**Hand-over note: small humanoid robot, after the customer visit**

The customer is a specialist maker of teaching and research robots, selling through dealers to universities and technical colleges. They want a small white humanoid robot that walks on two legs and uses two hands, for courses in walking, balance and handling. They expect to build 100 a year.

What they need:

- No taller than 850 mm and no wider than 400 mm with its arms hanging. One person lifts it, so the mass target is 11.5 kg.
- It can place and turn each foot freely, and stand still on one leg with both hands loaded.
- Each hand holds 0.3 kg at arm's length, on things up to 30 mm across. Reach from shoulder to fingertip is at least 240 mm. It must judge the distance to what it picks up.
- Half an hour of walking on one charge. The dealers' chargers are for 21.6 V lithium packs, charged outside the robot. Students change the pack between lessons without tools.
- A person standing behind it can stop all motion at once, and the computer keeps its log.
- Nobody has to hold it up when it is switched off.
- Laptops connect by USB-C or Wi-Fi.
- Dealers replace a failed joint drive with hand tools.
- Dry rooms, level floors. It should look finished and friendly, not like a bench rig.

This sells in the upper middle of its market. Cost matters, but a robot that comes back from a college costs the dealer more than a dearer part.

The maker has assembly and test benches, a paint booth, printers and a machine shop. Outside firms supply sheet metal, castings, mouldings, turned parts, gears, springs, circuit boards, cable sets, motors and surface treatment.

---

## What standing on one leg asks

Estimated weights are trunk 3.15 kg, neck and head 0.6, each arm 1.4 and each leg 3.25: 13.1 kg in all, plus 0.6 kg of load. The hips stand 160 mm apart. On one leg, the stance hip holds trunk, head, arms and load 80 mm inboard and the other leg 160 mm inboard:

(7.15 × 0.08 + 3.25 × 0.16) × 9.81 = 10.7 N m.

This case sizes the drives. An arm held level with 0.3 kg needs (0.55 × 0.09 + 0.20 × 0.165 + 0.21 × 0.225 + 0.3 × 0.25) × 9.81 = 2.0 N m.

## Decisions

**1. Twenty-six axes.** Placing and turning a foot freely takes six axes a leg. Each arm has four, plus a wrist and a claw; the neck has two. The three hip axes cross in one point, and so do the two ankle axes, which keeps the leg's geometry simple to control. Thigh 145, shank 150 and ankle height 48 mm put the hip 343 mm up.

**2. A geared drive in every joint.** A direct motor of 0.07 N m/A at 8 A gives 0.56 N m. One 6:1 planetary stage makes that 3.4 N m, still far below 10.7. Two stages give 36:1 and 20 N m before losses. At 345°/s the motor turns at 217 rad/s and needs about 15 V, which leaves room under 21.6 V.

**3. Three sizes of limb drive, not one.** The leg drive is 50 × 50 × 50 mm and holds 5 N m. That fails at hip roll, so those two joints get an 18 mm motor stack instead of 8, and are 63 mm long. The arm drive is 44 mm each way. Leg and hip drives share end cover, flange and output bearing.

**4. Torque by axis** (N m)

| Axis | Need in a hard case | Lasting / peak |
|---|---|---|
| Hip pitch | 5.3, straight leg held level | 5 / 18 |
| Hip roll | 10.7, one-leg stance | 11.5 / 21 |
| Thigh yaw | 2.2, bent leg held out sideways | 5 / 18 |
| Knee | 5 at 33° bend on one leg, more beyond | 5 / 18 |
| Ankle pitch | 12, all weight on the heel's edge | 5 / 18 |
| Ankle roll | 6.2, all weight on the foot's side | 5 / 18 |
| Shoulder pitch, roll | 2.0 | 2.5 / 8 |
| Arm yaw, elbow | 0.7 | 2.5 / 8 |
| Wrist | 0.1, load 30 mm off axis | 0.8 / 2.5 |
| Claw | 0.2, friction 0.5 | 0.6 / 2.4 |
| Neck pitch | 0.15 | 0.8 / 2.5 |
| Neck yaw | turning only | 0.8 / 2.5 |

Needs above the lasting value are for short moves only.

**5. Bearings and the link joint.** A slim crossed roller bearing (30 × 41 × 5 in the legs) takes thrust and tilt at each limb drive's output. Knee, ankle pitch and ankle roll also have a 688 bearing opposite. Six M3 screws and two drive pins hold a link to a limb drive's output. At hip roll's peak each 3 mm pin could see 21 / 0.024 = 875 N, or 124 MPa in shear. There the pins stand 5.5 mm into the yoke, against 2 mm elsewhere.

**6. Main links in 7075 aluminium.** The hip yoke's foot is 40 × 5 mm. At 18 N m of pitch torque it sees 18 000 / 167 = 108 MPa. The forearm's 24 × 5 web sees 80 MPa at the arm yaw's 8 N m. A cross member joins the two pelvis brackets and takes the moment between the legs.

**7. A frame inside the trunk, not a loaded shell.** The battery opening takes 69 × 85 mm out of the chest, so a 2 mm nylon shell is a poor path for hip loads. Three 3 mm decks, four posts and two 2.5 mm side plates carry them. The side plates also hold the computer and the power board.

**8. No brakes.** Brakes would add mass and length to drives that already set the robot's weight. Instead it must crouch before it is switched off. Two steel pins at each hip stop its pitch at ±100°, so the trunk can come to rest on metal.

**9. A two-finger claw.** One jaw moves and one finger is fixed. The servo's 0.6 N m over 61.5 mm gives 9.8 N at the rubber tips, for a load of 2.9 N. The tips open 43 mm.

**10. Power and stopping.** Six cells in series and two in parallel give 21.6 V and 5 Ah: 108 Wh, or 216 W for half an hour. The stop button at the back opens a relay and a transistor switch in series. The 5 V logic stays on.

**11. Cables.** Five CAN FD buses run from drive to drive: legs, arms and neck. Each limb drive has a plug in and a plug out under a screwed keeper, which takes the pull. Loops behind hips and shoulders hold the length for the joints' travel, and the ankle's lead runs inside the hollow shin.

## Making, at 100 a year

- **Links, drive housings, shin:** milled. Forging or casting tools for so many shapes would be spread over few parts.
- **Flanges, rotor hubs, magnet cups:** turned, since their seats must run true.
- **Decks, side plates, foot plates, gussets:** laser-cut 6061, then drilled or tapped where needed. **Posts:** sawn bar.
- **Shells:** sintered PA12, mostly 2 mm, painted. There are 23 white shapes; moulding would need a tool for each.
- **Visor:** vacuum-formed tinted polycarbonate. **Soles and finger pads:** cut rubber.
- **Bought:** motors, reducers, bearings, magnets, four small actuators, two claw servos, battery, computer, bus hub, inertial sensor, stereo camera, fans, switches, plugs and screws.

## Assembly and service

1. Build and close each drive on the bench.
2. Fit sensor, posts and pelvis to the lower deck, then waist covers and battery tray.
3. Add side plates with their boards, then the upper frame with shoulder drives and neck.
4. Hang the legs, plug them, and close the thighs from behind.
5. Hang the arms, plug them, and slide on their covers.
6. Close back and chest, latch and plug the battery, fit the hatch, then the head.

A limb drive comes out with hex keys; hands and head also need a screwdriver. Knee and ankle also need a small puller for the 688 bearing. The two hip pitch drives stand back to back, 1 mm apart, so each comes out with its pelvis bracket, after the trunk is opened.

## Check against the brief

- **Height 850:** met, 759 mm. **Width 400:** met, 363 mm.
- **Mass 11.5 kg:** missed, about 13.1 kg. Twenty metal-housed limb drives are the main reason. Taking out 1.6 kg means new drives, so the customer must say whether one person may lift 13.1 kg plus the covers below.
- **Foot placing:** met with six axes, within limits: hip pitch ±100°, hip roll 15° inward and 60° outward, thigh yaw ±60°. Standing feet are only 67 mm apart, so the controller limits inward roll and yaw.
- **One-leg stance:** to be tested. It needs 10.7 against 11.5 N m, with a nearly straight knee and both arms hanging. If the free leg's weight moves 20 mm further out to clear the standing foot, that becomes 11.4, so the margin is thin and warming matters. The covers below use it up: 100 g of them on the free leg adds 0.1 × 0.18 × 9.81 = 0.2 N m. The trunk must then lean over the standing leg; how far has to be worked out.
- **0.3 kg at arm's length:** met, 2.0 against 2.5 N m. **Reach 240:** met, 275 mm.
- **30 mm objects:** the opening is met; grip on wide, smooth ones is to be tested.
- **Judging distance:** stereo camera fitted; to be tested through the visor.
- **21.6 V pack, changed without tools:** met, with a finger latch and a magnetic hatch.
- **Half an hour of walking:** to be tested against 216 W.
- **Stop, with the log kept:** missed for a standing robot. The drives lose power at once and the log is kept, but the robot then falls, which is the price of having no brakes. A wheeled frame with a strap to the trunk frame must catch it; the strap needs slack for the crouch below, and its load and the frame's footing have to be worked out.
- **Switching off unheld:** missed for a standing robot. The power switch cuts drives and logic at once, so it falls; the switch must call for the crouch instead, and the power board cut both afterwards. Knee and ankle pitch need steel stops like the hip's, or the crouch sinks further once the power is off; the crouch itself is to be tested with them.
- **Wi-Fi:** met, with the computer's radio and an antenna under the nylon shell. **USB-C:** to be tested; the port is wired to one of the computer's USB-A sockets, which must act as a device toward a laptop.
- **Drive replacement with hand tools:** met, with the puller.
- **Finished look:** missed at the forearms and below the knee; forearms, shanks and feet stay bare, which saves mass but leaves pinch points. Covers must close these, with soft gaiters at knee, elbow and ankle, where the folded parts leave no finger's room; whether the gaiters fit at full bend and keep fingers out is to be tested. The cable loops behind neck, hips, shoulders, elbows and hands also stand free, and need guards that leave them their travel. Hip roll's torque has to be worked out again with the mass of all these.
- **Few returns from colleges:** not shown. The customer must say how many hours a year it walks; gears, bearings and cable loops then need an endurance run.
- **Cost:** not costed. It has to be priced at 100 a year before release, and the customer asked what price it must meet.

Of the limb drives, only hip pitch has hard stops. Elsewhere the controller keeps the limits, and it swings the arms out before a leg spreads.

The model that follows has none of these changes yet. The falls, the pinch points and the missing price hold up its release; the mass waits for the customer.

design.py (build123d, millimetres) builds the pieces and their assembly, and ends with product, the parts list, where each made piece names the folder of its shop programs. Its other words: bodies: what moves as one, the first standing still; joins: how the copies of a body hold; joints: a tree, each at 0 in the pose drawn; stops: copies that meet at the end of a range; couples: gears, screws, belts and cables; cables: drawn only; order: each copy with the way it comes from, and how far; show: about six seconds of the product at work; limbs: a latch, tab or flap that bends as part of its piece; yearly: how many are made in a year; spec: the ratings, loads, sizes and flows of such a product; drives: what moves each axis; tools: tool points with their payload; balances: it walks, flies, swims or balances; tolerances: datums, sizes and fits that matter, by piece. Part 1 of 4:

FILE: design.py
"""Small white humanoid: six axes a leg, four an arm, two in the neck, and a wrist and claw on each arm."""
import math
from collections import defaultdict
from dataclasses import dataclass, replace
from functools import cache

from build123d import *

# The robot faces -y; its left side is +x. Limb pieces are drawn for the left side, about their joint's centre.


def across(half):
    return -half, half


def grid(u, v, centre=(0, 0)):
    return [(centre[0] + i * u / 2, centre[1] + k * v / 2) for i in (1, -1) for k in (1, -1)]


def both_sides(points):
    return [*points, *((-x, -y) for x, y in points)]


def polar(d, count, start=0):
    return [(d / 2 * math.cos(a), d / 2 * math.sin(a)) for a in (math.radians(start + 360 * k / count) for k in range(count))]


@dataclass(frozen=True)
class Module:
    """A joint module. Its output face is z = 0, its body lies below, its bus sockets look along +x; lengths are depths under that face."""
    name: str
    side: float          # square housing
    length: float
    bolts: float         # square of the four housing screws
    screw: float
    plate: float         # thickness of the brackets that it takes
    spigot: float        # housing pilot
    pilot: float         # output pilot
    circle: float        # output bolt circle
    count: int
    out_screw: float
    pin: float           # two drive pins on the bolt circle
    rated: float         # N m
    peak: float
    speed: float         # degrees a second
    ratio: float
    race_bore: float = 0
    race_d: float = 0
    gears: float = 0     # length of the reducer
    ring_pitch: float = 0
    stator_d: float = 0
    tie: float = 0       # length of the four screws that close it
    wire: float = 0      # a phase wire, over its insulation
    pin_reach: float = 2  # how far the drive pins stand in the link

    corner = property(lambda m: (m.side - m.bolts) / 2)
    seat = property(lambda m: m.plate + GAP)
    hub = property(lambda m: m.circle / 2 + 1.5 + m.out_screw)
    pin_angle = property(lambda m: 180 / m.count)
    pin_hole = property(lambda m: m.pin + PIN_ROOM)
    ring_d = property(lambda m: m.race_d + 1)
    ring_end = property(lambda m: RACE_END + m.gears)
    stage = property(lambda m: RACE_END + round(m.gears * 2 / 3))
    split = property(lambda m: m.ring_end + 1)
    floor = property(lambda m: m.ring_end + 2.5)
    room = property(lambda m: m.side - 3)
    rotor_d = property(lambda m: m.side - 4)
    back = property(lambda m: m.length - COVER_DEPTH)
    web = property(lambda m: m.back - 4.5)
    target = property(lambda m: m.web + 1.5)
    pocket = property(lambda m: max(m.room - 3, DRIVER_D + 0.6))
    register = property(lambda m: max(m.room, m.pocket + 1.8))
    lead_x = property(lambda m: max(m.side / 2 + 2, MOTOR_PLUG_END + BEND * m.wire))   # the motor's wires run down the outside of the -x wall
    lead_room = property(lambda m: m.lead_x + m.wire / 2 + 0.15)                       # to the inside of the lead cover
    lead_screws = property(lambda m: [(y, -(m.floor + m.back) / 2 - 1) for y in across(KEEPER_Y)])
    kin = property(lambda m: LEG if m.side == LEG.side else m)      # whose cover, flange and output bearing it takes


# Joint modules
LEG = Module("Leg", side=50, length=50, bolts=42, screw=3, plate=4, spigot=44, pilot=12, circle=24, count=6, out_screw=3, pin=3,
             rated=5, peak=18, speed=345, ratio=36, race_bore=30, race_d=41, gears=15, ring_pitch=30, stator_d=40, tie=30, wire=1.3)
HIP = replace(LEG, name="Hip", length=63, gears=18, tie=40, pin_reach=5.5, rated=11.5, peak=21, speed=270)   # hip roll: holds the robot on one leg
ARM = Module("Arm", side=44, length=44, bolts=37, screw=2.5, plate=3, spigot=39, pilot=10, circle=19, count=6, out_screw=3, pin=2,
             rated=2.5, peak=8, speed=460, ratio=30, race_bore=25, race_d=36, gears=11.5, ring_pitch=27, stator_d=34, tie=25, wire=1)
SMALL = Module("Small", side=35, length=33, bolts=28, screw=2.5, plate=3, spigot=28, pilot=8, circle=17, count=4, out_screw=2.5, pin=2,
               rated=0.8, peak=2.5, speed=230, ratio=25)
GAP = 1                                   # between a bracket and the link that turns over it
FIT = 0.04                                # a pilot's clearance, taken off the shaft
BOND, SUN_PRESS = 0.02, 0.018             # play of a bonded bearing seat; the sun gear's interference, good for 2.7 N m
LEAD = 0.3                                # lead-in chamfers
NOSE, RACE, RACE_END = 1, 2.5, 7.5        # housing's front, output bearing's two faces
NIP = 0.2                                 # the two housings stay this far apart, so their screws clamp output bearing and ring gear with 3 to 4 kN
PILOT_HEIGHT = 2
COVER_DEPTH, COVER_WALL, COVER_FIT = 9, 1.5, 0.05
SUN_D, SUN_SHANK, SUN_BORE, LUG_D = 6, 4, 2.4, 4
CARRIER_HUB, CARRIER_NOSE = 6, 0.7        # the output carrier's hub, which stands in the flange
CARRIER_THREAD = 4.8                      # floor of the hub's tapped hole
ROD_D, ROD_SEAT, ROD_LEAD = 2, 5.3, 0.2   # the encoder rod's bore, that bore's floor, and the rod's chamfers
ROTOR_BEARING = (6, 17, 9)                # 30/6 double row
IDLER = (8, 16, 5)                        # 688
STATOR_BORE, TARGET_D, TARGET_BORE, TARGET_T = 20, 24, 16, 1.5
DISC_D, CUP_D, CUP_LENGTH = 3, 4.8, 4     # the output encoder's magnet and the cup that centres it
CUP_BORE, CUP_SEAT = ROD_D, 3.1
DRIVER_D, DRIVER_T, DRIVER_HOLES = 40, 1.2, [(0, 16.5), (0, -16.5)]
BUS_TONGUE, MOTOR_TONGUE, WINDOW = 14.8, 9.4, 15.2   # half widths of the board's two tongues and of the cover's opening for the bus
VOLTS = 21.6
SOCKET_W, SOCKET_T, SOCKET_PINS, SOCKET_Y = 14, 5.2, 7, 7.5   # XT30 (2+2), angled; bus in and bus out lie side by side
SOCKET_MOUTH, ANCHOR, PLUG_END, CABLE_X = SOCKET_PINS + 13.1, (10, 5.5), 30, 27.5
KEEPER_WALL, KEEPER_EAR, KEEPER_Y, KEEPER_Z, KEEPER_SEAT = 1.5, 6.4, 14, 3, 3
PLUG_SEAL = (30, 2, 1.6)                  # foam, when free
HOOD_X, HOOD_Y = PLUG_END + KEEPER_WALL, KEEPER_Y + KEEPER_EAR / 2
MOTOR_SOCKET, MOTOR_PLUG, MOTOR_PLUG_END = (7.6, 16, 2), (7, 13, 1.6), 21.5   # Molex Pico-Lock 2.0, six ways
PHASE_WAYS, SENSOR_WAYS, SENSOR_WIRE = (-5, -1, 5), (-3, 3), 0.8              # where the wires enter it; the sixth way is spare
MOTOR_SLOT = (MOTOR_TONGUE + 0.4, 4)      # half width and depth of the cover's slot for that plug
CHANNEL, CHANNEL_DEPTH, LEDGE = 7.5, 0.6, 1.5   # the wires' channel: half width, depth past the motor room's floor, and the ledge that roofs it
LEAD_WALL, BEND = 1, 3                    # the lead cover's wall; a wire's least bend radius, in diameters
SMALL_SOCKET_Y = 6                        # a small actuator's two sockets
BRACE_X, BRACE_Z = 15.5, 4.5              # side holes of a leg module's cover
DOWEL, DOWEL_FIT = (4, 10), 0.02
PIN_ROOM, PIN_POSITION = 0.03, 0.02       # the drive pins come with bought units, so their holes take an oversize reamer
PITCH = {2: 0.4, 2.5: 0.45, 3: 0.5, 4: 0.7}
CLEAR = {2: 2.4, 2.5: 2.9, 3: 3.4, 4: 4.5}
SINK = {2.5: 5.7, 3: 6.8, 4: 9.1}         # countersinks for ISO 10642
TAP_PILOT = {2.2: 1.7, 2.9: 2.3}          # for thread-forming screws in nylon
WALL, SEAM = 2, 0.4                       # printed covers
CREASE, CREASE_DEPTH = 3, 0.7             # the lines sunk into them

# Skeleton
LEG_X, THIGH, SHANK, ANKLE_Z = 80, 145, 150, 48
SHOULDER_X, SHOULDER_Z, UPPER_ARM, FOREARM = 128, 189, 114, 75    # heights in the torso count from the hip axis
NECK_Z, NECK = 245, 60
CROUCH, ARM_OUT, ARM_BACK, ELBOW_BEND, HEAD_TURN, HEAD_UP = 5, 5, 2, 3, 9, 3
HIP_Z = ANKLE_Z + (THIGH + SHANK) * math.cos(math.radians(CROUCH))

# Output faces of the modules, from the centre of their joint
HIP_PITCH_X, HIP_ROLL_Y, THIGH_YAW_Z, KNEE_X, ANKLE_PITCH_X, ANKLE_ROLL_Y = -29.5, -25, -46, 26, 31, 85
SHOULDER_PITCH_X, SHOULDER_ROLL_Y, ARM_YAW_Z, ELBOW_X, NECK_PITCH_X = -52, -21, -39, -22, 22
YOKE_HUB = 4                              # a yoke's boss, which passes the top of the limb's cover
COVE = 4                                  # fillet in the corner of a bracket that is bent across it

# Legs
THIGH_WEB, SHELF_Z, SHELF_T, SHELF_END = 18, -107.5, 7, -15
KNEE_RELIEF, THIGH_WEB_T, KEEL = 8.5, 6, (4, -119)
HIP_YOKE = (20, 6, 5)                                              # half width, upright and foot
HIP_SWING, HIP_EDGE, HIP_STOP_ARM = 100, 66.4, 24                  # the hip bracket's slanted edges meet two pins
THIGH_SCREWS = [(10, SHELF_Z), (-10, SHELF_Z)]
KNEE_CREASES = (3 - THIGH, -10 - THIGH)                            # two lines across the kneecap
YOKE_SCREWS = [(9, -28), (-9, -28)]
SHIN = [(-15, -42), (-15, -112), (-3, -112), (13, -90), (13, -42)]  # y, z
SHIN_SCREWS = grid(16, 36, (0, -68))
SHANK_WEB, SHIN_X, IDLER_PLATE = 16.5, -25, 6
ANKLE_BAR_Y, ANKLE_BAR_T, ANKLE_BAR_H, ANKLE_ARM, CHEEK_X = -36, 6, 16, 14, -25.5
CHEEK_SCREWS, BAR_SCREWS = [(CHEEK_X - 3, 7), (CHEEK_X - 3, -7)], [(ANKLE_BAR_Y - 3, 4), (ANKLE_BAR_Y - 3, -4)]
FOOT_W, TOE_Y, FOOT_T, SOLE_T, GUSSET_T, HEEL_TOP = 90, -66, 4, 3, 5, 24
FOOT_Z = FOOT_T + SOLE_T - ANKLE_Z
TOE_POST_Y = ANKLE_BAR_Y - ANKLE_BAR_T - GAP
GUSSET_X = (FOOT_W - GUSSET_T) / 2
GUSSET_FEET, GUSSET_BACKS, TOE_FEET = (14, 44, 72), (-27, 14), (-16, 16)
FOOT_WINDOW, FOOT_WINDOW_X = (18, 38), 13                          # under the ankle

# Arms and hands; the hand is drawn for the right side
ARM_WEB, FOREARM_WEB, FOREARM_T, LID_X = 16, 12, 5, -21.3
LID_SCREWS, SHOULDER_SCREWS = [(0, -54), (0, -76)], [(-34, 7), (-34, -7)]
JAW_AT, JAW_OPEN, JAW_HUB, HORN_Y, HORN_CIRCLE = (-12, -18), 40, 21, -16, 12
SERVO_X, SERVO_Y, SERVO_Z = (-22, 18), (-12, 14), (-28, -8)
SERVO_SOCKET, SERVO_THREAD = ((13, 18), (14, 20), (-23, -13)), 6
SERVO_SCREWS, PALM_SCREWS, FINGER_SCREWS = [(-7, -12), (7, -24)], [(0, -32), (0, -10)], [(24, -18), (22, -46)]
PALM_FLOOR, JAW_POCKET = SERVO_Z[0] - 11, 30                       # the servo's room in the palm and in the jaw
GRIP_Z, GRIP = -60, (9, 15)                                        # the opening between the fingers
PAD, PAD_Z = (16, 7, 1.5), -79.5                                   # rubber finger tips

# Torso frame
DECK_Z, DECK_T, POST, POST_LENGTH, SIDE_T = 62, 3, 8, 92, 2.5
POST_X, POST_Y = 28, 50
POST_Z = DECK_Z + DECK_T
MID_Z = POST_Z + POST_LENGTH
MOUNT_H, MOUNT_RIB = 2 * (SHOULDER_Z - MID_Z - DECK_T), 6.5
TOP_Z = SHOULDER_Z + MOUNT_H / 2
MOUNT_X = SHOULDER_X + SHOULDER_PITCH_X
PELVIS_X, PELVIS_FOOT, PELVIS_IN = LEG_X + HIP_PITCH_X, 8, 15
PELVIS_SCREWS, MOUNT_SCREWS, NECK_SCREWS = grid(13, 30, (34, 0)), [(MOUNT_X - 7, 12), (MOUNT_X - 7, -12)], grid(36, 16)
CROSS_T, CROSS_LOW, CROSS_SCREWS, CROSS_DOWEL = 8, 26, [(0, 31), (0, 49)], (0, 40)
CROSS_X = PELVIS_X - LEG.seat - 2
WAIST_SCREWS = [(20, DECK_Z - 4), (-20, DECK_Z - 4)]
SIDE_HOLES, SHELL_HOLES = (16, 76), (24, 68)                       # up a post
SHELL_SCREWS = [(x, POST_Z + h) for x in (POST_X, -POST_X) for h in SHELL_HOLES]
BATTERY, TRAY_WALL, TRAY_FLOOR = (42, 112, 72), 1.6, 3             # 6S2P of 18650 cells
TRAY_SCREWS, TRAY_PLAY, LINER, CUSHION = grid(20, 76), 0.6, 0.5, 2  # the cushion is 3 thick when free
LATCH_W, LATCH_T, LATCH_ROOT, LATCH_TIP, BARB = 12, 3, -14, -66, 1.5   # the tongue in the tray's roof
FLARE = 1.4                                                        # of the tray's mouth
PACK_PLUG, PACK_PLUG_Z = (16, 7, 8), 54.5                          # XT60, behind the hatch
LIMB_SOCKETS, BATTERY_SOCKET = [(12, -35), (-12, -35), (-17, 35), (0, 35), (17, 35)], (25, 10)
LIMB_PIN, LIMB_PINS, BATTERY_PIN, BATTERY_PINS = 1.8, [(-5, 0), (0, 0)], 2.7, [(0, -3.6), (0, 3.6)]   # XT30 and XT60 power pins
XT60, XT60_MOUTH, XT60_TAB, XT60_TABS = (18.2, 15.5, 8.2), 16.35, (1.7, 0.6), [(6, -6.75), (6, 6.75)]   # Amass XT60PW-M, from its power pins
XT60_NOSE, XT60_PLUG = 7.5, 12                                     # its straight plug, inside and outside the socket
LIMB_HEIGHT = 20                                                   # an upright socket with its plug
LEADS = {"hub": (-11, 20), "logic": (-35, -25), "stop": (-38, 27), "switch": (-38, 18), "fan": (-38, -15)}   # the power board's small sockets
BOARD, BOARD_R, BOARD_HOLES = (85, 80, 1.6), 3, grid(58, 72)
STANDOFF, STUD, STANDOFF_THREAD, NUT = 6, 6, 5, (5, 2)             # M2.5 hexagon spacer, and the flats and height of its ISO 4032 nut
BOARD_SEAT = SIDE_T + STANDOFF
CARD, CARD_HOLES = (85, 56, 1.6), grid(58, 49, (-10, 0))           # Raspberry Pi format
USB_PORTS, USB_FACE = grid(18, 8.5, (10, 9.85)), CARD[0] / 2 + 2.5
USB_SHELL, USB_PLUG, SERVICE_USB = (12, 4.5, 9), (15.5, 7.5, 13), 2   # USB-A, angled; the port that the service lead takes
HEAT_SINK, HEAT_SINK_AT, FAN_THREAD = (42, 40, 18), (-7, 0), 7     # the computer's, with four tapped posts for its fan
HUB, HUB_HOLES = (56, 44, 12), grid(48, 36)
HUB_PLUGS = ((11, 12, 20, 6.5), (-9, 17, 5, 4.5))                  # USB-C and JST GH: place, width, length, height
IMU, IMU_HOLES, IMU_Y = (24, 24, 10), [(8, 8), (-8, -8)], -18
PANEL_Y, PANEL_Z, PANEL, ROCKER = 56, 191, (88, 48), (12.7, 19, 16)
FAN, FAN_T, FAN_THROAT, FAN_CORNERS, FAN_SEAT = 40, 10, 38, grid(32, 32), 5
FAN_HOLES, STOP_AT, ROCKER_AT, PORT_AT = [(x, PANEL_Z + z) for x, z in FAN_CORNERS], (32, 200), (-32, 191), (32, 178)
PORT, PORT_NOSE, PORT_EARS, PORT_THREAD = (23, 9, 16), (10.5, 5), [(9, 0), (-9, 0)], 5   # USB-C panel socket; a 12.35 plug passes its screws' heads
PORT_SCREWS = [(PORT_AT[0] + x, PORT_AT[1]) for x, _ in PORT_EARS]
INLET_Z, INLET_PITCH, INLET_ROWS, INLET_W = 112, 8, 6, 3
DUCT_X, DUCT_Y, DUCT_Z, DUCT_WALL = POST_X + POST / 2 + BOARD_SEAT + HEAT_SINK[2] + FAN_T + 0.7, -28, (90, 134), 1.5   # to the computer's fan

# Torso shell
HATCH, HATCH_Z, HATCH_RIM, COLLAR_D, ARMHOLE_D = (68, 84), 105, 5, 64, 66
BIB_X, BIB_Z, BIB_R = 60, 212, 30
RIM_LAND = 1.5                            # width of the lower rim
HIP_ARCH, ARCH_BLUNT = 110, 27.5          # the waist cover's arch over each hip, and where the wall in it ends square

# Head, from its centre
HEAD_AT = (0, -16, 42)                    # the centre, from the neck's pitch axis
HEAD_SEAM = 4
VISOR_Y, VISOR, VISOR_T = -49, (106, 72, 66), 1.8
FACE_Y, FACE_W = -25, 50                  # the frame's front plate
FACE_SCREWS, CAMERA_Z, CAMERA = grid(30, 58, (0, -7)), -20, (70, 20, 20)
CAMERA_SCREWS, LENSES = [(15, CAMERA_Z), (-15, CAMERA_Z)], [(25, CAMERA_Z), (-25, CAMERA_Z)]
EYE_X, EYE_Y, EYE_Z, EYE_BOARD, EYE_HOLE_X = 27, -43, 4, (70, 20, 1.6), 17
LENS_D, LENS_WINDOW, LENS_SLOT = 10, 13, 14
SHADE, SHADE_Z, SHADE_WALL, SHADE_BASE = (84, 24), -19, 3, 1.5     # the lenses' own room behind the visor
SHADE_GAP, SHADE_FOAM = 2, 3                                       # from its rim to the visor, and the foam there
HEAD_SCREWS, CABLE_HOLE = grid(128, 64), 16

# Skins: rows of place along the limb, half width, half depth and fullness (2 is an ellipse)
TORSO_ROWS = ((56, 66, 60, 2.6), (64, 76, 67, 2.6), (80, 86, 73, 2.6), (105, 93, 77, 2.6), (135, 96, 78, 2.6), (165, 96, 75.5, 2.7),
              (195, 93.5, 69, 2.8), (220, 87, 60, 2.8), (236, 75, 51, 2.6), (246, 57, 43, 2.3), (250, 38, 36, 2))
HEAD_ROWS = ((-72, 8, 6, 2), (-69.5, 26, 19, 2), (-63, 47, 34, 2), (-52, 66.5, 48, 2.1), (-36, 82.5, 60, 2.1), (-18, 91.5, 67, 2.2),
             (0, 94, 69, 2.2), (18, 93, 67, 2.2), (32, 90, 62.5, 2.2), (43, 86, 57, 2.2), (51, 81, 51.5, 2.1))
WAIST_ROWS = ((22, 50, 38, 3.4), (29, 55, 45, 3), (42, 59, 51, 2.7), (58.5, 60, 54, 2.6))
THIGH_ROWS = ((-166, 35, 30.5, 5.5), (-145, 35, 32, 5.5), (-120, 35, 32, 5), (-90, 35, 32, 4.6), (-65, 35, 32, 4.4), (-52, 34.5, 31.5, 4.4),
              (-47, 34, 31, 4.4), (-43, 30, 27, 4))
ARM_ROWS = ((-142, 24, 20, 4), (-139, 27.5, 25, 5), (-132, 29, 28, 5.5), (-114, 29.5, 29.5, 5.5), (-92, 30, 29.5, 5), (-72, 30, 29.5, 4.3),
            (-52, 30, 29.5, 4.1), (-41, 29.5, 28.5, 3.8), (-36, 26, 25, 3.4))
SHOULDER_ROWS = ((-48, 27, 25, 3), (-36, 28, 25.5, 3.6), (-22, 28.5, 27, 5.5), (0, 28.5, 27, 6), (27, 28.5, 27, 6))
HAND_ROWS = ((-86, 10, 7, 2), (-82, 19, 12, 2.4), (-73, 27, 18, 2.6), (-60, 31.5, 24, 2.8), (-44, 33, 29, 3), (-28, 33, 30, 3.2),
             (-12, 31.5, 28, 3.2), (-4, 28, 25, 3.2), (0, 23, 21, 3.2))


# ---------------------------------------------------------------- features that many pieces share
CUT, KEEP = Mode.SUBTRACT, Mode.INTERSECT


def at_x(x):
    return Plane.YZ.offset(x)


def at_y(y):
    """Sketch axes x, z; it extrudes forward, toward -y."""
    return Plane.XZ.offset(-y)


def at_z(z):
    return Plane.XY.offset(z)


def block(x, y, z, mode=Mode.ADD):
    """A box between two values on each axis."""
    with Locations(tuple(sum(span) / 2 for span in (x, y, z))):
        Box(*(abs(b - a) for a, b in (x, y, z)), mode=mode)


def rounds(d, axis, span, points=((0, 0),), mode=Mode.ADD):
    """Bosses or holes along an axis; points are (y, z), (x, z) or (x, y)."""
    plane = {"x": at_x(min(span)), "y": at_y(max(span)), "z": at_z(min(span))}[axis]
    with BuildSketch(plane) as circles:
        with Locations(*points):
            Circle(d / 2)
    extrude(circles.sketch, amount=max(span) - min(span), dir=plane.z_dir, mode=mode)


def turned(profile, plane=Plane.XY, points=((0, 0),), mode=Mode.ADD):
    """A profile of (diameter, height), revolved about the plane's normal at each point."""
    with BuildPart() as body:
        with BuildSketch(Plane.XZ):
            with BuildLine():
                Polyline([(d / 2, z) for d, z in profile], close=True)
            make_face()
        revolve(axis=Axis.Z)
    add([plane.location * Pos(*point) * body.part for point in points], mode=mode)


def cove(axis, span, corner, toward):
    """A fillet in an inside corner that runs along an axis; corner as for rounds(), toward gives the signs of the open side."""
    plane = {"x": at_x(min(span)), "y": at_y(max(span))}[axis]
    centre = [at + sign * COVE for at, sign in zip(corner, toward)]
    with BuildSketch(plane) as web:
        strip(*zip(corner, centre))
        with Locations(tuple(centre)):
            Circle(COVE, mode=CUT)
    extrude(web.sketch, amount=max(span) - min(span), dir=plane.z_dir)


def tube(bore_d, d, z0, z1, mode=Mode.ADD):
    turned([(bore_d, z0), (d, z0), (d, z1), (bore_d, z1)], mode=mode)


def spigot(d, root, tip, plane=Plane.XY):
    lead = math.copysign(LEAD, tip - root)
    turned([(0, root), (d, root), (d, tip - lead), (d - 2 * LEAD, tip), (0, tip)], plane)


def bore(d, mouth, floor, plane=Plane.XY):
    lead = math.copysign(LEAD, floor - mouth)
    turned([(0, mouth), (d + 2 * LEAD, mouth), (d, mouth + lead), (d, floor), (0, floor)], plane, mode=CUT)


def sunk_holes(size, plane, depth, points):
    """Countersunk clearance holes, down from the plane."""
    turned([(0, 0), (SINK[size], 0), (CLEAR[size], (CLEAR[size] - SINK[size]) / 2), (CLEAR[size], -depth), (0, -depth)], plane, points, CUT)


def face(origin, out, across):
    """A module's output face: where it lies, the way it looks, and the way of its first screw or its socket."""
    return Plane(origin, x_dir=across, z_dir=out)


def output_holes(m, plane, thickness=0):
    """Where a link sits on a module's output: pilot bore, bolt circle and two dowel holes."""
    thickness = thickness or m.plate
    bore(m.pilot, 0, thickness, plane)
    sunk_holes(m.out_screw, plane.offset(thickness), thickness, polar(m.circle, m.count))
    turned([(0, 0), (m.pin_hole, 0), (m.pin_hole, thickness), (0, thickness)], plane, polar(m.circle, 2, m.pin_angle), CUT)


def housing_holes(m, plane):
    """Where a link carries a module's housing: spigot bore and four screws."""
    bore(m.spigot, -m.seat, -GAP, plane)
    sunk_holes(m.screw, plane.offset(-GAP), m.plate, grid(m.bolts, m.bolts))


def pad(m, centre=(0, 0)):
    """Sketch: a module's square outline."""
    with Locations(centre):
        RectangleRounded(m.side, m.side, m.corner)


def strip(u, v, radius=0, mode=Mode.ADD):
    """Sketch: a rectangle between two values on each axis."""
    with Locations((sum(u) / 2, sum(v) / 2)):
        if radius:
            RectangleRounded(abs(u[1] - u[0]), abs(v[1] - v[0]), radius, mode=mode)
        else:
            Rectangle(abs(u[1] - u[0]), abs(v[1] - v[0]), mode=mode)


def outline(corners, radius=0, mode=Mode.ADD):
    """Sketch: a polygon with rounded corners."""
    area = sum(a[0] * b[1] - b[0] * a[1] for a, b in zip(corners, corners[1:] + corners[:1]))
    with BuildSketch() as shape:
        Polygon(*(corners if area > 0 else corners[::-1]), align=None)
        if radius:
            fillet(shape.vertices(), radius)
    add(shape.sketch, mode=mode)


def oval(a, b, n):
    """A section between ellipse and rectangle."""
    ways = [(math.cos(t), math.sin(t)) for t in (math.radians(50 + 10 * k) for k in range(36))]
    with BuildSketch() as section:
        with BuildLine():
            reach = [(abs(c) ** n + abs(s) ** n) ** (-1 / n) for c, s in ways]
            add(Edge.make_spline([Vector(a * r * c, b * r * s) for r, (c, s) in zip(reach, ways)], periodic=True, parameters=list(range(37))))
        make_face()
    return section.sketch.face()


def even(rows, count=22):
    """Rows at even steps, on curves through the given ones that never overshoot them."""
    steps = [math.hypot(b[0] - a[0], max(abs(b[1] - a[1]), abs(b[2] - a[2]))) for a, b in zip(rows, rows[1:])]
    rates = [[(v - u) / h for u, v in zip(a, b)] for a, b, h in zip(rows, rows[1:], steps)]
    slopes = [rates[0], *([2 * p * q / (p + q) if p * q > 0 else 0 for p, q in zip(a, b)] for a, b in zip(rates, rates[1:])), rates[-1]]
    out = []
    for i in range(count):
        s, k = i * sum(steps) / (count - 1), 0
        while k < len(steps) - 1 and s > steps[k]:
            s, k = s - steps[k], k + 1
        t, h = s / steps[k], steps[k]
        out.append([(1 + 2 * t) * (1 - t) ** 2 * a + t * (1 - t) ** 2 * h * p + t * t * (3 - 2 * t) * b + t * t * (t - 1) * h * q
                    for a, b, p, q in zip(rows[k], rows[k + 1], slopes[k], slopes[k + 1])])
    return out


@cache
def skin(rows, wall=0, axis="z"):
    """A smooth body through the rows; with a wall, the room inside it, which runs out past both ends."""
    rows, sections = even(rows), []
    for k, (h, a, b, n) in enumerate(rows):
        before, after = rows[max(k - 1, 0)], rows[min(k + 1, len(rows) - 1)]
        a, b = (half - min(wall * math.hypot(1, (after[i] - before[i]) / (after[0] - before[0])), 0.7 * half) for i, half in ((1, a), (2, b)))
        h += 0.02 * wall * ((k == len(rows) - 1) - (k == 0))
        sections.append({"x": at_x(h), "y": at_y(-h), "z": at_z(h)}[axis] * oval(a, b, n))
    with BuildPart() as body:
        loft(sections)
    return body.part


ALL = (-300, 300)


def slab(body, x=ALL, y=ALL, z=ALL):
    """What lies of a body between those values."""
    with BuildPart() as piece:
        add(body)
        block(x, y, z, KEEP)
    return piece.part


def clip(features, rows, axis="z"):
    """Adds bosses and ribs as far as the middle of a shell's wall."""
    add(features.part & skin(rows, WALL / 2, axis))


def mirrored(part):
    with BuildPart() as piece:
        mirror(part, about=Plane.YZ)
    return piece.part


# ---------------------------------------------------------------- joint modules
def make_gear_housing(m):
    with BuildPart() as housing:
        with BuildSketch(at_z(-m.split)):
            pad(m)
        extrude(amount=m.split - m.seat)
        spigot(m.spigot - FIT, -m.seat, -NOSE)
        bore(m.ring_d, -m.split, 0.2 - RACE_END)                    # ring gear
        bore(m.race_d + BOND, 0.2 - RACE_END, -RACE)                # output bearing: a press would distort its slim rings
        rounds(m.race_d - 3, "z", (-RACE, 0), mode=CUT)
        rounds(LUG_D, "z", (-m.split, 4 - m.split), polar(m.ring_d, 2, 45), CUT)
        rounds(m.screw, "z", (-m.split, 0), grid(m.bolts, m.bolts), CUT)
    return housing.part


def make_motor_housing(m):
    _, bearing_d, bearing_w = ROTOR_BEARING
    lip = -m.ring_end - bearing_w
    with BuildPart() as housing:
        with BuildSketch(at_z(-m.back)):
            pad(m)
        extrude(amount=m.back - m.split - NIP)
        spigot(m.ring_d - FIT, -m.split - NIP, -m.ring_end)         # bears on the ring gear
        rounds(m.room, "z", (-m.back, -m.floor - LEDGE), mode=CUT)
        rounds(m.stator_d + 0.6, "z", (-m.back, -m.floor), mode=CUT)
        bore(m.register, -m.back, 1.7 - m.back)                     # centres the cover
        rounds(4, "z", (-m.back, 1.2 - m.back), [(SOCKET_PINS + ANCHOR[0], y) for y in across(SOCKET_Y + ANCHOR[1])], CUT)   # the sockets' anchor tabs
        with BuildSketch(at_z(-m.floor - CHANNEL_DEPTH)):           # the motor's wires leave on the gear's side of the ledge, walled off from the rotor
            strip((-m.side, 4.5 - m.stator_d / 2), across(CHANNEL), 2)
        extrude(amount=m.floor, mode=CUT)
        rounds(STATOR_BORE + 3, "z", (-m.floor - 2, -m.floor))
        spigot(STATOR_BORE - FIT, -m.floor, min(lip - 1.5, 3.5 - m.web))
        bore(bearing_d + BOND, -m.ring_end, lip)
        rounds(bearing_d - 3, "z", (-m.back, lip), mode=CUT)
        rounds(CLEAR[m.screw], "z", (-m.back, 0), grid(m.bolts, m.bolts), CUT)
        rounds(2, "x", (m.side / 2 - 4.4, m.side / 2), [(y, KEEPER_Z - m.back) for y in across(KEEPER_Y)], CUT)
        rounds(2, "x", (-m.side / 2, 4.4 - m.side / 2), m.lead_screws, CUT)
    return housing.part


def tie_seat(m):
    """Depth of the housing screws' heads."""
    return m.split - 2 * m.screw - 0.5 + m.tie


def idler_stub(root, plane):
    """Journal of a 688 bearing. The inner ring finds its own place, half a millimetre off the shoulder."""
    turned([(0, root), (IDLER[0] + 2, root), (IDLER[0] + 2, root - GAP / 2), (0, root - GAP / 2)], plane)
    spigot(IDLER[0] - BOND, root - GAP / 2, root - GAP - IDLER[2], plane)


def make_end_cover(m, idler=False):
    board = -m.back - DRIVER_T
    with BuildPart() as cover:
        with BuildSketch(at_z(-m.length)):
            pad(m)
        extrude(amount=COVER_DEPTH)
        rounds(m.register - COVER_FIT, "z", (-m.back, 1.5 - m.back))   # spigot: puts the encoder chip and the idler's journal on the axis
        with BuildSketch(at_z(COVER_WALL - m.length)) as pocket:
            Circle(m.pocket / 2)
            for _, y in DRIVER_HOLES:
                strip((-2.5, 2.5), (y - math.copysign(2.5, y), 2 * y), 2.4, CUT)
            fillet([v for v in pocket.vertices() if abs(v.Y) > m.pocket / 2 - 1], 1.6)
        extrude(amount=COVER_DEPTH + 1, mode=CUT)
        rounds(m.pocket, "z", (board, 0), mode=CUT)
        block((10, m.side), across(WINDOW), (board - SOCKET_T - 0.15, 0), CUT)             # the bus plugs fill this opening
        block((-m.side, 0), across(MOTOR_SLOT[0]), (-m.back - MOTOR_SLOT[1], 0), CUT)      # the lead cover shuts this one
        rounds(2, "z", (-m.length, -m.back), DRIVER_HOLES, CUT)
        rounds(CLEAR[m.screw], "z", (-m.length, -m.back), grid(m.bolts, m.bolts), CUT)
        rounds(2 * m.screw, "z", (-m.length, -tie_seat(m)), grid(m.bolts, m.bolts), CUT)
        if idler:
            idler_stub(-m.length, Plane.XY)
        elif m is LEG:
            for side in (1, -1):
                rounds(3, "y", (side * m.side / 2, side * (m.side / 2 - 7.2)), [(x, BRACE_Z - m.length) for x in across(BRACE_X)], CUT)
    return cover.part


def make_plug_keeper(m):
    """Hood over both bus plugs: it keeps them in, and takes the cables' pull to the housing. The driver board's inner face is z = 0."""
    seat, plugs, ears = m.side / 2, SOCKET_Y + SOCKET_W / 2 + 0.2, [(y, KEEPER_Z) for y in across(KEEPER_Y)]
    with BuildPart() as keeper:
        block((seat, HOOD_X), across(plugs + KEEPER_WALL), (0.1 - COVER_DEPTH, 0.5))
        fillet(keeper.edges().filter_by(Axis.Z).group_by(Axis.X)[-1], 2.5)
        with BuildSketch(at_x(seat)):
            for y, z in ears:
                strip((y - KEEPER_EAR / 2, y + KEEPER_EAR / 2), (-5, z + KEEPER_EAR / 2), 3)
        extrude(amount=KEEPER_SEAT)
        block((0, PLUG_END), across(plugs), (-DRIVER_T - SOCKET_T - 0.15, 0.15 - DRIVER_T), CUT)
        with BuildSketch(at_z(-COVER_DEPTH)):
            for y in across(SOCKET_Y):
                strip((0, PLUG_END), (y - 2.5, y + 2.5), 2)
        extrude(amount=2 * COVER_DEPTH, mode=CUT)
        rounds(CLEAR[2], "x", (0, HOOD_X), ears, CUT)
    return keeper.part


def make_plug_seal():
    """Foam strip between the motor housing's back and the bus plugs, which squeeze it by a quarter. Its outer edge is x = 0."""
    with BuildPart() as seal:
        block((-PLUG_SEAL[1], 0), across(PLUG_SEAL[0] / 2), (-PLUG_SEAL[2], 0))
    return seal.part


def make_lead_cover(m):
    """Lies on the module's side: it holds the motor's five wires, and shuts their channel and the plug's slot against dirt."""
    wall, crown, room = -m.side / 2, -m.lead_room, CHANNEL - 1.3
    front, back = -m.split, -m.back - MOTOR_SLOT[1]
    with BuildPart() as cover:
        block((crown - LEAD_WALL, wall), across(room + LEAD_WALL), (back - LEAD_WALL, front + LEAD_WALL))
        fillet(cover.edges().filter_by(Axis.Y).group_by(Axis.X)[0], 1.5 + LEAD_WALL)
        with BuildSketch(at_x(wall - LEAD_WALL)):
            strip(across(MOTOR_SLOT[0] + 2), (back - 2, front + 2), 2)
            with Locations((0, m.lead_screws[0][1])):
                SlotCenterToCenter(2 * KEEPER_Y, KEEPER_EAR)
        extrude(amount=LEAD_WALL)
        with BuildSketch(at_y(room)):
            strip((crown, 0), (back, front), 1.5)
        extrude(amount=2 * room, mode=CUT)
        for side in (1, -1):                                         # two tongues line the channel: they place the cover, and shut off the housings' seam
            block((wall, 2 - m.ring_d / 2), (side * room, side * (CHANNEL - 0.15)), (0.15 - m.floor - CHANNEL_DEPTH, front - 0.15))
        rounds(CLEAR[2], "x", (crown, wall), m.lead_screws, CUT)
    return cover.part


def make_output_flange(m):
    end, head, pilot, journal = 0.2 - RACE_END, m.race_bore + 3, m.pilot - FIT, m.race_bore - BOND
    with BuildPart() as flange:
        turned([(0, end), (journal - 2 * LEAD, end), (journal, end + LEAD), (journal, -RACE), (head, -RACE), (head, -LEAD),
                (head - 2 * LEAD, 0), (pilot, 0), (pilot, PILOT_HEIGHT - LEAD), (pilot - 2 * LEAD, PILOT_HEIGHT), (0, PILOT_HEIGHT)])
        rounds(CARRIER_HUB, "z", (end, 0.2 - CARRIER_NOSE), mode=CUT)
        sunk_holes(3, at_z(PILOT_HEIGHT), RACE_END, [(0, 0)])
        rounds(m.out_screw, "z", (end, 0), polar(m.circle, m.count), CUT)
        rounds(m.pin_hole, "z", (end, 0), polar(m.circle, 2, m.pin_angle), CUT)   # retaining compound fills the pins' room, so it adds no backlash
    return flange.part


def make_rotor_hub(m):
    shaft, width = ROTOR_BEARING[0] - BOND, ROTOR_BEARING[2]
    nose, shoulder, web, end = -m.ring_end - 0.2, -m.ring_end - width, m.rotor_d - 2 - FIT, -m.target - TARGET_T
    with BuildPart() as hub:
        turned([(SUN_SHANK, nose), (shaft - 2 * LEAD, nose), (shaft, nose - LEAD), (shaft, shoulder), (shaft + 2.5, shoulder),
                (shaft + 2.5, -m.web), (web, -m.web), (web, -m.target), (TARGET_BORE - FIT, -m.target), (TARGET_BORE - FIT, end), (SUN_SHANK, end)])
        rounds(CUP_D + 0.7, "z", (end, end + CUP_LENGTH + 0.3), mode=CUT)
    return hub.part


def make_encoder_rod(m):
    """Carries the joint's angle back through both hollow suns. It slides to the floor of its seat in the output carrier and is bonded there,
    held on the axis by a sleeve while it cures; the magnet lies on its other end, so its length sets the gap to the chip."""
    d, tip = ROD_D - BOND, ROD_D - BOND - 2 * ROD_LEAD
    with BuildPart() as rod:
        turned([(0, -m.target), (tip, -m.target), (d, ROD_LEAD - m.target), (d, -ROD_SEAT - ROD_LEAD), (tip, -ROD_SEAT), (0, -ROD_SEAT)])
    return rod.part


def make_magnet_cup():
    with BuildPart() as cup:
        tube(CUP_BORE, CUP_D, 0, CUP_LENGTH)
        rounds(CUP_SEAT, "z", (0, TARGET_T), mode=CUT)
    return cup.part


def make_stator(m):
    top, bottom = -m.floor - 0.5, 0.5 - m.web
    with BuildPart() as stator:
        turned([(STATOR_BORE, top - 1.5), (STATOR_BORE + 4, top - 1.5), (STATOR_BORE + 4, top), (m.stator_d - 3, top),
                (m.stator_d - 3, top - 1.5), (m.stator_d, top - 1.5), (m.stator_d, bottom + 1.5), (m.stator_d - 3, bottom + 1.5),
                (m.stator_d - 3, bottom), (STATOR_BORE + 4, bottom), (STATOR_BORE + 4, bottom + 1.5), (STATOR_BORE, bottom + 1.5)])
        with BuildSketch(at_z(bottom)):
            with PolarLocations(m.stator_d / 2, 12):
                Rectangle(m.stator_d - STATOR_BORE - 6, 1)
        extrude(amount=top - bottom, mode=CUT)
    return stator.part


def make_magnet_ring(m):
    top = -m.floor - 2
    with BuildPart() as ring:
        turned([(m.stator_d + 0.6, top), (m.rotor_d, top), (m.rotor_d, -m.target), (m.rotor_d - 2, -m.target),
                (m.rotor_d - 2, -m.web), (m.stator_d + 0.6, -m.web)])
    return ring.part


def make_ring_gear(m):
    """Clamped between the output bearing and the motor housing, and set in its bore with retaining compound; two lugs clock it."""
    back, mouth = -m.ring_end, ROTOR_BEARING[1] + 1                 # its mouth is clear of the rotor's bearing
    with BuildPart() as ring:
        turned([(m.race_d - 4, -RACE_END), (m.ring_d - FIT, -RACE_END), (m.ring_d - FIT, back), (mouth, back), (mouth, 0.8 - m.ring_end),
                (m.ring_pitch, 0.8 - m.ring_end), (m.ring_pitch, -RACE_END - 2.5), (m.race_d - 4, -RACE_END - 2.5)])
        rounds(LUG_D - FIT, "z", (back, 2.8 - m.ring_end), polar(m.ring_d, 2, 45))
    return ring.part


def drive_pins(m, root):
    tip = m.pin_reach
    turned([(0, root), (m.pin, root), (m.pin, tip - LEAD), (m.pin - 2 * LEAD, tip), (0, tip)], points=polar(m.circle, 2, m.pin_angle))


def planets(m, span):  # at their pitch circles, in one with their carrier
    rounds((m.ring_pitch - SUN_D) / 2 - 0.2, "z", span, polar((m.ring_pitch + SUN_D) / 2, 3))


def make_carrier(m):
    """The output stage. Its hub takes the flange's screw and the encoder rod; two drive pins pass the flange and dowel the link."""
    back = -RACE_END - 2
    with BuildPart() as carrier:
        rounds(m.race_bore + 3, "z", (back, -RACE_END))
        spigot(CARRIER_HUB - FIT, -RACE_END, -CARRIER_NOSE)
        planets(m, (1.5 - m.stage, back))
        drive_pins(m, -RACE_END)
        rounds(3, "z", (-CARRIER_THREAD, 0), mode=CUT)
        bore(ROD_D, back, -ROD_SEAT)
        rounds(1, "z", (-ROD_SEAT, 0), mode=CUT)                     # the rod's retaining compound wicks in here
    return carrier.part


def make_first_stage(m):
    """The first carrier with its planets and the hollow second sun."""
    with BuildPart() as stage:
        rounds(SUN_D - 0.2, "z", (-m.stage, -RACE_END - 2))
        rounds(m.ring_pitch - 4, "z", (-m.stage, 1.3 - m.stage))
        planets(m, (1 - m.ring_end, -m.stage))
        rounds(SUN_BORE, "z", (-m.stage, 0), mode=CUT)
    return stage.part


def make_sun(m):
    top, end = -m.stage - 0.2, -m.ring_end - 8
    with BuildPart() as sun:
        turned([(SUN_BORE, top), (SUN_D, top), (SUN_D, 0.8 - m.ring_end), (8.5, 0.8 - m.ring_end), (8.5, -m.ring_end),
                (SUN_SHANK + SUN_PRESS, -m.ring_end), (SUN_SHANK + SUN_PRESS, end + LEAD), (SUN_SHANK - 2 * LEAD, end), (SUN_BORE, end)])
    return sun.part


def make_ring(bore_d, d, width):
    with BuildPart() as ring:
        tube(bore_d, d, 0, width)
    return ring.part


def make_inner_ring(bore_d, d, width):
    return make_ring(bore_d, (2 * bore_d + d) / 3 - 0.06, width)


def make_outer_ring(bore_d, d, width):
    return make_ring((2 * bore_d + d) / 3, d, width)


def bus_nose(less, mode):
    """The keyed nose of an XT30 (2+2) plug. The driver board's inner face is z = 0."""
    half, low, high = SOCKET_W / 2 - 0.7 - less, 0.7 + less - DRIVER_T - SOCKET_T, -DRIVER_T - 0.7 - less
    with BuildSketch(at_x(SOCKET_MOUTH - 6)) as nose:
        outline([(-half, high), (-half, low + 1.2), (1.2 - half, low), (half, low), (half, high)])
    extrude(nose.sketch, amount=6, dir=X, mode=mode)


def make_bus_socket():
    """Its pins stand 0.8 mm through the board, clear of the rotor's ring magnet."""
    with BuildPart() as socket:
        block((SOCKET_PINS - 1.5, SOCKET_MOUTH), across(SOCKET_W / 2), (-DRIVER_T - SOCKET_T, -DRIVER_T))
        bus_nose(0.01, CUT)
    return socket.part


def make_bus_plug():
    with BuildPart() as plug:
        block((SOCKET_MOUTH, PLUG_END), across(SOCKET_W / 2), (-DRIVER_T - SOCKET_T, -DRIVER_T))
        bus_nose(0, Mode.ADD)
    return plug.part


def motor_plug(mode):
    """A flat plug with a locking barb on each side."""
    (long, wide, high), nose = MOTOR_PLUG, MOTOR_PLUG[0] - MOTOR_PLUG_END
    edge = [(nose, wide / 2), (nose - 1, wide / 2), (nose - 3, wide / 2 + 0.5), (nose - 3, wide / 2), (nose - long, wide / 2)]
    with BuildSketch(at_z(-DRIVER_T - 0.2 - high)) as shape:
        outline(edge + [(x, -y) for x, y in reversed(edge)])
    extrude(shape.sketch, amount=high, dir=Z, mode=mode)


def make_motor_socket():
    long, wide, high = MOTOR_SOCKET
    with BuildPart() as socket:
        block((-DRIVER_D / 2, long - DRIVER_D / 2), across(wide / 2), (-DRIVER_T - high, -DRIVER_T))
        motor_plug(CUT)
    return socket.part


def make_motor_plug():
    with BuildPart() as plug:
        motor_plug(Mode.ADD)
    return plug.part


def make_driver_board():
    with BuildPart() as board:
        with BuildSketch():
            Circle(DRIVER_D / 2)
            strip((0, DRIVER_D / 2), across(BUS_TONGUE))
            strip((-DRIVER_D / 2, 0), across(MOTOR_TONGUE))
        extrude(amount=DRIVER_T)
        rounds(2.2, "z", (0, DRIVER_T), DRIVER_HOLES, CUT)
    return board.part


def make_small_case(m=SMALL):
    with BuildPart() as case:
        with BuildSketch(at_z(-m.length)):
            pad(m)
        extrude(amount=m.length - m.seat)
        with BuildSketch(at_z(-m.back)):
            with PolarLocations(m.side / 2, 4):
                with GridLocations(0, 6, 1, 3):
                    Rectangle(1.6, 2.5)                              # cooling grooves
        extrude(amount=m.back - m.seat - 4, mode=CUT)
        spigot(m.spigot - FIT, -m.seat, -NOSE)
        rounds(m.circle + 6 + 2 * FIT, "z", (-RACE_END, 0), mode=CUT)
        rounds(m.screw, "z", (-m.seat - 7, 0), grid(m.bolts, m.bolts), CUT)
        for y in across(SMALL_SOCKET_Y):                             # two latching sockets, each drawn with its plug
            block((0, m.side / 2 + 5), (y - 4.5, y + 4.5), (1.5 - m.length, -m.back - 1))
            block((0, m.side / 2 + 6), (y - 1.5, y + 1.5), (3 - m.length, -m.back - 2.5))
    return case.part


def make_small_output(m=SMALL):
    with BuildPart() as output:
        rounds(m.circle + 6, "z", (-RACE_END, 0))
        spigot(m.pilot - FIT, 0, PILOT_HEIGHT)
        drive_pins(m, 0)
        rounds(m.out_screw, "z", (-6.5, 0), polar(m.circle, m.count), CUT)
    return output.part


# ---------------------------------------------------------------- links; both sides share each
X, Y, Z = Vector(1, 0, 0), Vector(0, 1, 0), Vector(0, 0, 1)
PELVIS_FACE = face((PELVIS_X, 0, 0), X, Y)
HIP_PITCH_FACE = face((HIP_PITCH_X, 0, 0), X, Z)
HIP_ROLL_FACE = face((0, HIP_ROLL_Y, 0), -Y, X)
THIGH_YAW_FACE = face((0, 0, THIGH_YAW_Z), Z, X)
KNEE_SEAT, KNEE_FACE = face((KNEE_X, 0, -THIGH), X, Y), face((KNEE_X, 0, 0), X, Y)
ANKLE_SEAT, ANKLE_FACE = face((ANKLE_PITCH_X, 0, -SHANK), X, Y), face((ANKLE_PITCH_X, 0, 0), X, Y)
ANKLE_ROLL_FACE = face((0, ANKLE_ROLL_Y, 0), Y, X)
MOUNT_FACE = face((MOUNT_X, 0, 0), X, Y)
SHOULDER_PITCH_FACE = face((SHOULDER_PITCH_X, 0, 0), X, Z)
SHOULDER_ROLL_FACE = face((0, SHOULDER_ROLL_Y, 0), -Y, X)
ARM_YAW_FACE = face((0, 0, ARM_YAW_Z), Z, X)
ELBOW_SEAT, ELBOW_FACE = face((ELBOW_X, 0, -UPPER_ARM), -X, Y), face((ELBOW_X, 0, 0), -X, Y)
WRIST_SEAT, WRIST_FACE = face((0, 0, -FOREARM), -Z, X), face((0, 0, 0), -Z, X)
NECK_YAW_FACE = face((0, 0, 0), -Z, X)
NECK_SEAT, NECK_FACE = face((NECK_PITCH_X, 0, NECK), X, Y), face((NECK_PITCH_X, 0, 0), X, Y + Z)


def hip_stops():
    """Where the two pins stand that the hip bracket meets at the ends of its swing."""
    normal, off = math.radians(HIP_EDGE - HIP_SWING), LEG.hub + DOWEL[0] / 2
    y, z = off * math.cos(normal) - HIP_STOP_ARM * math.sin(normal), off * math.sin(normal) + HIP_STOP_ARM * math.cos(normal)
    return [(y, z), (y, -z)]


def make_pelvis_bracket(m=LEG):
    half, foot = m.side / 2, DECK_Z - PELVIS_FOOT
    with BuildPart() as bracket:
        with BuildSketch(at_x(CROSS_X)):
            pad(m)
            strip(across(half), (0, DECK_Z))
            outline(both_sides([(half, -19), (half + 10, -12), (half + 10, 12), (half, 19)]))   # ears: the rear one takes the stop pins
        extrude(amount=PELVIS_X - GAP - CROSS_X)
        with BuildSketch(at_x(CROSS_X)):
            strip(across(half + 0.5), (-2 * half, half + 0.5))
            strip(across(2 * half), (14, half + 0.5))
            strip(across(2 * half), (-2 * half, -14))
        extrude(amount=PELVIS_X - m.seat - CROSS_X, mode=CUT)
        block((PELVIS_IN, PELVIS_X - GAP), across(half), (foot, DECK_Z))
        housing_holes(m, PELVIS_FACE)
        rounds(4, "z", (foot, DECK_Z), PELVIS_SCREWS, CUT)
        sunk_holes(4, at_x(PELVIS_X - GAP), PELVIS_X - GAP - CROSS_X, CROSS_SCREWS)
        rounds(DOWEL[0] + DOWEL_FIT, "x", (CROSS_X, PELVIS_X), [CROSS_DOWEL], CUT)
        rounds(DOWEL[0] - DOWEL_FIT, "x", (CROSS_X, PELVIS_X), both_sides(hip_stops()), CUT)
        for side in (1, -1):
            rounds(3, "y", (side * half, side * (half - 9)), WAIST_SCREWS[:1], CUT)
    return bracket.part

def make_cross_member():
    """Takes the roll moments between the legs, and lines up the two hip axes."""
    with BuildPart() as member:
        with BuildSketch(at_y(CROSS_T / 2)):
            strip(across(CROSS_X), (CROSS_LOW, DECK_Z - PELVIS_FOOT))
            for side in (1, -1):
                strip((side * 3, side * 29), (CROSS_LOW + 5, DECK_Z - PELVIS_FOOT - 5), 6, CUT)
        extrude(amount=CROSS_T)
        for side in (1, -1):
            rounds(4, "x", (side * CROSS_X, side * (CROSS_X - 12)), CROSS_SCREWS, CUT)
            rounds(DOWEL[0] - DOWEL_FIT, "x", (side * CROSS_X, side * 20), [CROSS_DOWEL], CUT)
    return member.part


def make_hip_bracket(m=LEG):
    half, front = m.side / 2, HIP_ROLL_Y + GAP
    with BuildPart() as bracket:
        with BuildSketch(at_x(HIP_PITCH_X)):
            Circle(m.hub)
            outline([(front, -half), (front + 8, -half), *polar(2 * m.hub, 1, -HIP_EDGE), *polar(2 * m.hub, 1, HIP_EDGE), (front + 8, half), (front, half)])
        extrude(amount=m.plate)
        with BuildSketch(at_y(HIP_ROLL_Y + m.seat)):
            pad(m)
            strip((HIP_PITCH_X, 0), across(half))
        extrude(amount=m.plate)
        output_holes(m, HIP_PITCH_FACE)
        housing_holes(m, HIP_ROLL_FACE)
    return bracket.part


def yoke_link(m, roll, yaw, half, upright, foot):
    """From a roll output down to the yaw output."""
    back, low = roll.origin.Y, yaw.origin.Z + YOKE_HUB
    with BuildSketch(at_y(back)) as cheek:
        Circle(half)
        strip(across(half), (low, 0))
    extrude(cheek.sketch, amount=upright, dir=-Y)
    with BuildSketch(at_z(low)) as plate:
        Circle(half)
        strip(across(half), (back - upright, 0))
    extrude(plate.sketch, amount=foot, dir=Z)
    rounds(2 * m.hub, "z", (yaw.origin.Z, low))
    output_holes(m, roll, upright)
    output_holes(m, yaw, foot + YOKE_HUB)


def make_hip_yoke():
    half, upright, foot = HIP_YOKE
    with BuildPart() as link:
        yoke_link(LEG, HIP_ROLL_FACE, THIGH_YAW_FACE, *HIP_YOKE)
        cove("x", across(half), (HIP_ROLL_Y, THIGH_YAW_Z + YOKE_HUB + foot), (1, 1))
        rounds(3, "y", (HIP_ROLL_Y - upright, HIP_ROLL_Y), YOKE_SCREWS, CUT)
    return link.part


def make_shoulder_yoke():
    with BuildPart() as link:
        yoke_link(ARM, SHOULDER_ROLL_FACE, ARM_YAW_FACE, ARM.hub + 1, ARM.plate, ARM.plate)
    return link.part


def limb_link(m, yaw, seat, web, drop):
    """Carries a yaw module under its top plate and steps in to carry the knee or elbow module; drop is the room to fit the yaw module."""
    way, half = seat.z_dir.X, m.side / 2
    top, step, low = yaw.origin.Z - GAP, yaw.origin.Z - m.length - drop, seat.origin.Z
    inner, outer = way * (half + 0.5), way * (half + 0.5 + m.plate)
    with BuildSketch(at_z(top - m.plate)) as plate:
        pad(m)
        strip((0, outer), across(web))
    extrude(plate.sketch, amount=m.plate, dir=Z)
    block((inner, outer), across(web), (step, top))
    block((seat.origin.X - way * m.seat, outer), across(web), (max(step - 4, low + half - 1), step))
    with BuildSketch(at_x(seat.origin.X - way * m.seat)) as cheek:
        pad(m, (0, low))
        strip(across(web), (low, step))
    extrude(cheek.sketch, amount=m.plate, dir=seat.z_dir)
    housing_holes(m, yaw)
    housing_holes(m, seat)


BRACE_SCREWS, BRACE_SEAT = [(y, THIGH_YAW_Z - LEG.length + BRACE_Z) for y in across(BRACE_X)], LEG.side / 2 + 0.5 + THIGH_WEB_T


def make_thigh_link():
    """The yaw module is screwed to it at both ends, so that its housing braces the top corner."""
    with BuildPart() as link:
        limb_link(LEG, THIGH_YAW_FACE, KNEE_SEAT, THIGH_WEB, 8)
        half, top = LEG.side / 2, SHELF_Z + SHELF_T / 2
        block((KNEE_X - 10, KNEE_X - GAP), across(half), (half + 0.5 - THIGH, top))   # beam over the knee's screws
        for side in (1, -1):
            with BuildSketch(at_x(KNEE_X - LEG.seat)):
                strip((side * THIGH_WEB, side * half), (LEG.bolts / 2 - THIGH, top))
                with Locations((side * LEG.bolts / 2, LEG.bolts / 2 - THIGH)):
                    Circle(LEG.corner - 0.2, mode=CUT)
            extrude(amount=LEG.plate)
        rounds(2 * KNEE_RELIEF, "x", (0, KNEE_X), [(y, top) for y in across(THIGH_WEB + KNEE_RELIEF)], CUT)   # the shin's corner swings in here
        for x, high in ((half + 0.5, LEG.seat), (half, LEG.back)):   # the web, and its pad for the yaw module's cover
            with BuildSketch(at_x(x)):
                edge = [(THIGH_WEB, THIGH_YAW_Z - high), (THIGH_WEB, SHELF_Z - 0.5), KEEL]   # its keel clears the folded shank
                outline(edge + [(-y, z) for y, z in reversed(edge)])
                with Locations(*BRACE_SCREWS):
                    Circle(4.5)
            extrude(amount=BRACE_SEAT - x)
        sunk_holes(3, at_x(BRACE_SEAT), BRACE_SEAT - half, BRACE_SCREWS)
        block((SHELF_END, KNEE_X - GAP), across(THIGH_WEB), (SHELF_Z - SHELF_T / 2, SHELF_Z + SHELF_T / 2))
        for side in (1, -1):
            rounds(3, "y", (side * THIGH_WEB, side * (THIGH_WEB - 9)), THIGH_SCREWS, CUT)
    return link.part


def make_shank_plate(m=LEG):
    half = m.side / 2
    with BuildPart() as plate:
        with BuildSketch(at_x(KNEE_X)):
            Circle(m.hub)
            strip(across(SHANK_WEB), (-SHANK, 0))
            edge = [(half, -half), (half, half - 2.5), (half - 15, half + 12.5)]   # the ankle's front bar sweeps past the slope
            outline([(side * y, z - SHANK) for side in (1, -1) for y, z in edge[::side]], m.corner)
            strip(across(5), (-78, -58), 4, CUT)
        extrude(amount=m.plate)
        output_holes(m, KNEE_FACE)
        housing_holes(m, ANKLE_SEAT)
        sunk_holes(3, at_x(KNEE_X + m.plate), m.plate, SHIN_SCREWS)
    return plate.part


def idler_seat(plane, depth):
    """Seat of a 688 bearing, up from the plane, with a lip behind it."""
    bore(IDLER[1] - 0.01, 0, IDLER[2], plane)                        # M7
    turned([(0, 0), (IDLER[1] - 3, 0), (IDLER[1] - 3, depth), (0, depth)], plane, mode=CUT)


def make_idler_plate():
    with BuildPart() as plate:
        with BuildSketch(at_x(SHIN_X - IDLER_PLATE)):
            Circle(15)
            outline([(-15, 0), (-13, -90), (-7, -97), (7, -97), (13, -90), (15, 0)])
            strip(across(7), (-42, -18), 5, CUT)
            strip(across(5), (-78, -58), 4, CUT)
        extrude(amount=IDLER_PLATE)
        idler_seat(face((SHIN_X, 0, 0), -X, Y), IDLER_PLATE)
        sunk_holes(3, face((SHIN_X - IDLER_PLATE, 0, 0), -X, Z), IDLER_PLATE, [(z, y) for y, z in SHIN_SCREWS])
    return plate.part


def make_shin():
    half = (KNEE_X - SHIN_X) / 2
    with BuildPart() as shin:
        with BuildSketch(at_x(-half)):
            outline(SHIN)
        extrude(amount=2 * half)
        block(across(half - 7), (SHIN[0][0] + 2.5, 20), ALL, CUT)    # channel for the ankle's cable
        rounds(3, "x", across(half), SHIN_SCREWS, CUT)
    return shin.part


def make_ankle_bracket(m=LEG):
    back, outer = ANKLE_ROLL_Y - GAP, ANKLE_PITCH_X + m.plate
    with BuildPart() as bracket:
        with BuildSketch(at_x(ANKLE_PITCH_X)):
            nose = ANKLE_BAR_Y - ANKLE_BAR_T - 2
            outline([(nose, -9), (-10, -m.hub), (10, -m.hub), (30, -ANKLE_ARM), (back, -ANKLE_ARM),
                     (back, ANKLE_ARM), (30, ANKLE_ARM), (10, m.hub), (-10, m.hub), (nose, 9)])
            strip((30, 66), across(5), 4, CUT)
        extrude(amount=m.plate)
        with BuildSketch(at_y(back)):
            pad(m)
            strip((CHEEK_X - IDLER_PLATE - 1.5, outer), across(ANKLE_ARM))
        extrude(amount=m.plate)
        output_holes(m, ANKLE_FACE)
        housing_holes(m, ANKLE_ROLL_FACE)
        sunk_holes(3, ANKLE_ROLL_FACE.offset(-GAP), m.plate, CHEEK_SCREWS)
        sunk_holes(3, at_x(outer), m.plate, BAR_SCREWS)
    return bracket.part


ANKLE_IDLER_X = ANKLE_PITCH_X - LEG.length - GAP


def make_ankle_cheek():
    """Closes the ankle's frame: idler seat for the pitch axis, idler journal for the roll axis."""
    back, front, inner = ANKLE_ROLL_Y - LEG.seat, ANKLE_BAR_Y - ANKLE_BAR_T, CHEEK_X - IDLER_PLATE
    bar = ANKLE_BAR_H / 2
    with BuildPart() as cheek:
        with BuildSketch(at_x(inner)):
            outline([(front, -bar), (-32, -bar), (-10, -12), (back, -12), (back, 12), (-10, 12), (-32, bar), (front, bar)])
            strip((20, 64), across(6), 4, CUT)
        extrude(amount=IDLER_PLATE)
        rounds(IDLER[1] + 6, "x", (CHEEK_X, ANKLE_IDLER_X))
        block((inner, ANKLE_PITCH_X), (front, ANKLE_BAR_Y), across(bar))
        idler_seat(face((ANKLE_IDLER_X, 0, 0), -X, Y), ANKLE_IDLER_X - inner)
        idler_stub(front, face((0, 0, 0), Y, X))
        rounds(3, "y", (back - 9, back), CHEEK_SCREWS, CUT)
        rounds(3, "x", (ANKLE_PITCH_X - 9, ANKLE_PITCH_X), BAR_SCREWS, CUT)
    return cheek.part


HEEL_SCREWS = [(x, z) for x in across(GUSSET_X) for z in GUSSET_BACKS]


def make_heel_plate(m=LEG):
    with BuildPart() as plate:
        with BuildSketch(at_y(ANKLE_ROLL_Y + m.plate)):
            strip(across(FOOT_W / 2 + 1.5), (FOOT_Z, HEEL_TOP), 3)
            for side in (1, -1):
                strip((side * 22, side * 34), (FOOT_Z + 10, HEEL_TOP - 10), 4, CUT)
        extrude(amount=m.plate)
        output_holes(m, ANKLE_ROLL_FACE)
        sunk_holes(2.5, ANKLE_ROLL_FACE.offset(m.plate), m.plate, [(x, -z) for x, z in HEEL_SCREWS])
    return plate.part


def make_gusset():
    with BuildPart() as gusset:
        with BuildSketch(at_x(-GUSSET_T / 2)):
            outline([(-4, FOOT_Z), (ANKLE_ROLL_Y, FOOT_Z), (ANKLE_ROLL_Y, HEEL_TOP), (ANKLE_ROLL_Y - 5, HEEL_TOP), (-4, FOOT_Z + 8)], 2)
            outline([(16, FOOT_Z + 12), (ANKLE_ROLL_Y - 12, FOOT_Z + 12), (ANKLE_ROLL_Y - 12, HEEL_TOP - 14)], 4, CUT)
        extrude(amount=GUSSET_T)
        rounds(2.5, "z", (FOOT_Z, FOOT_Z + 8.5), [(0, y) for y in GUSSET_FEET], CUT)
        rounds(2.5, "y", (ANKLE_ROLL_Y - 8.5, ANKLE_ROLL_Y), [(0, z) for z in GUSSET_BACKS], CUT)
    return gusset.part
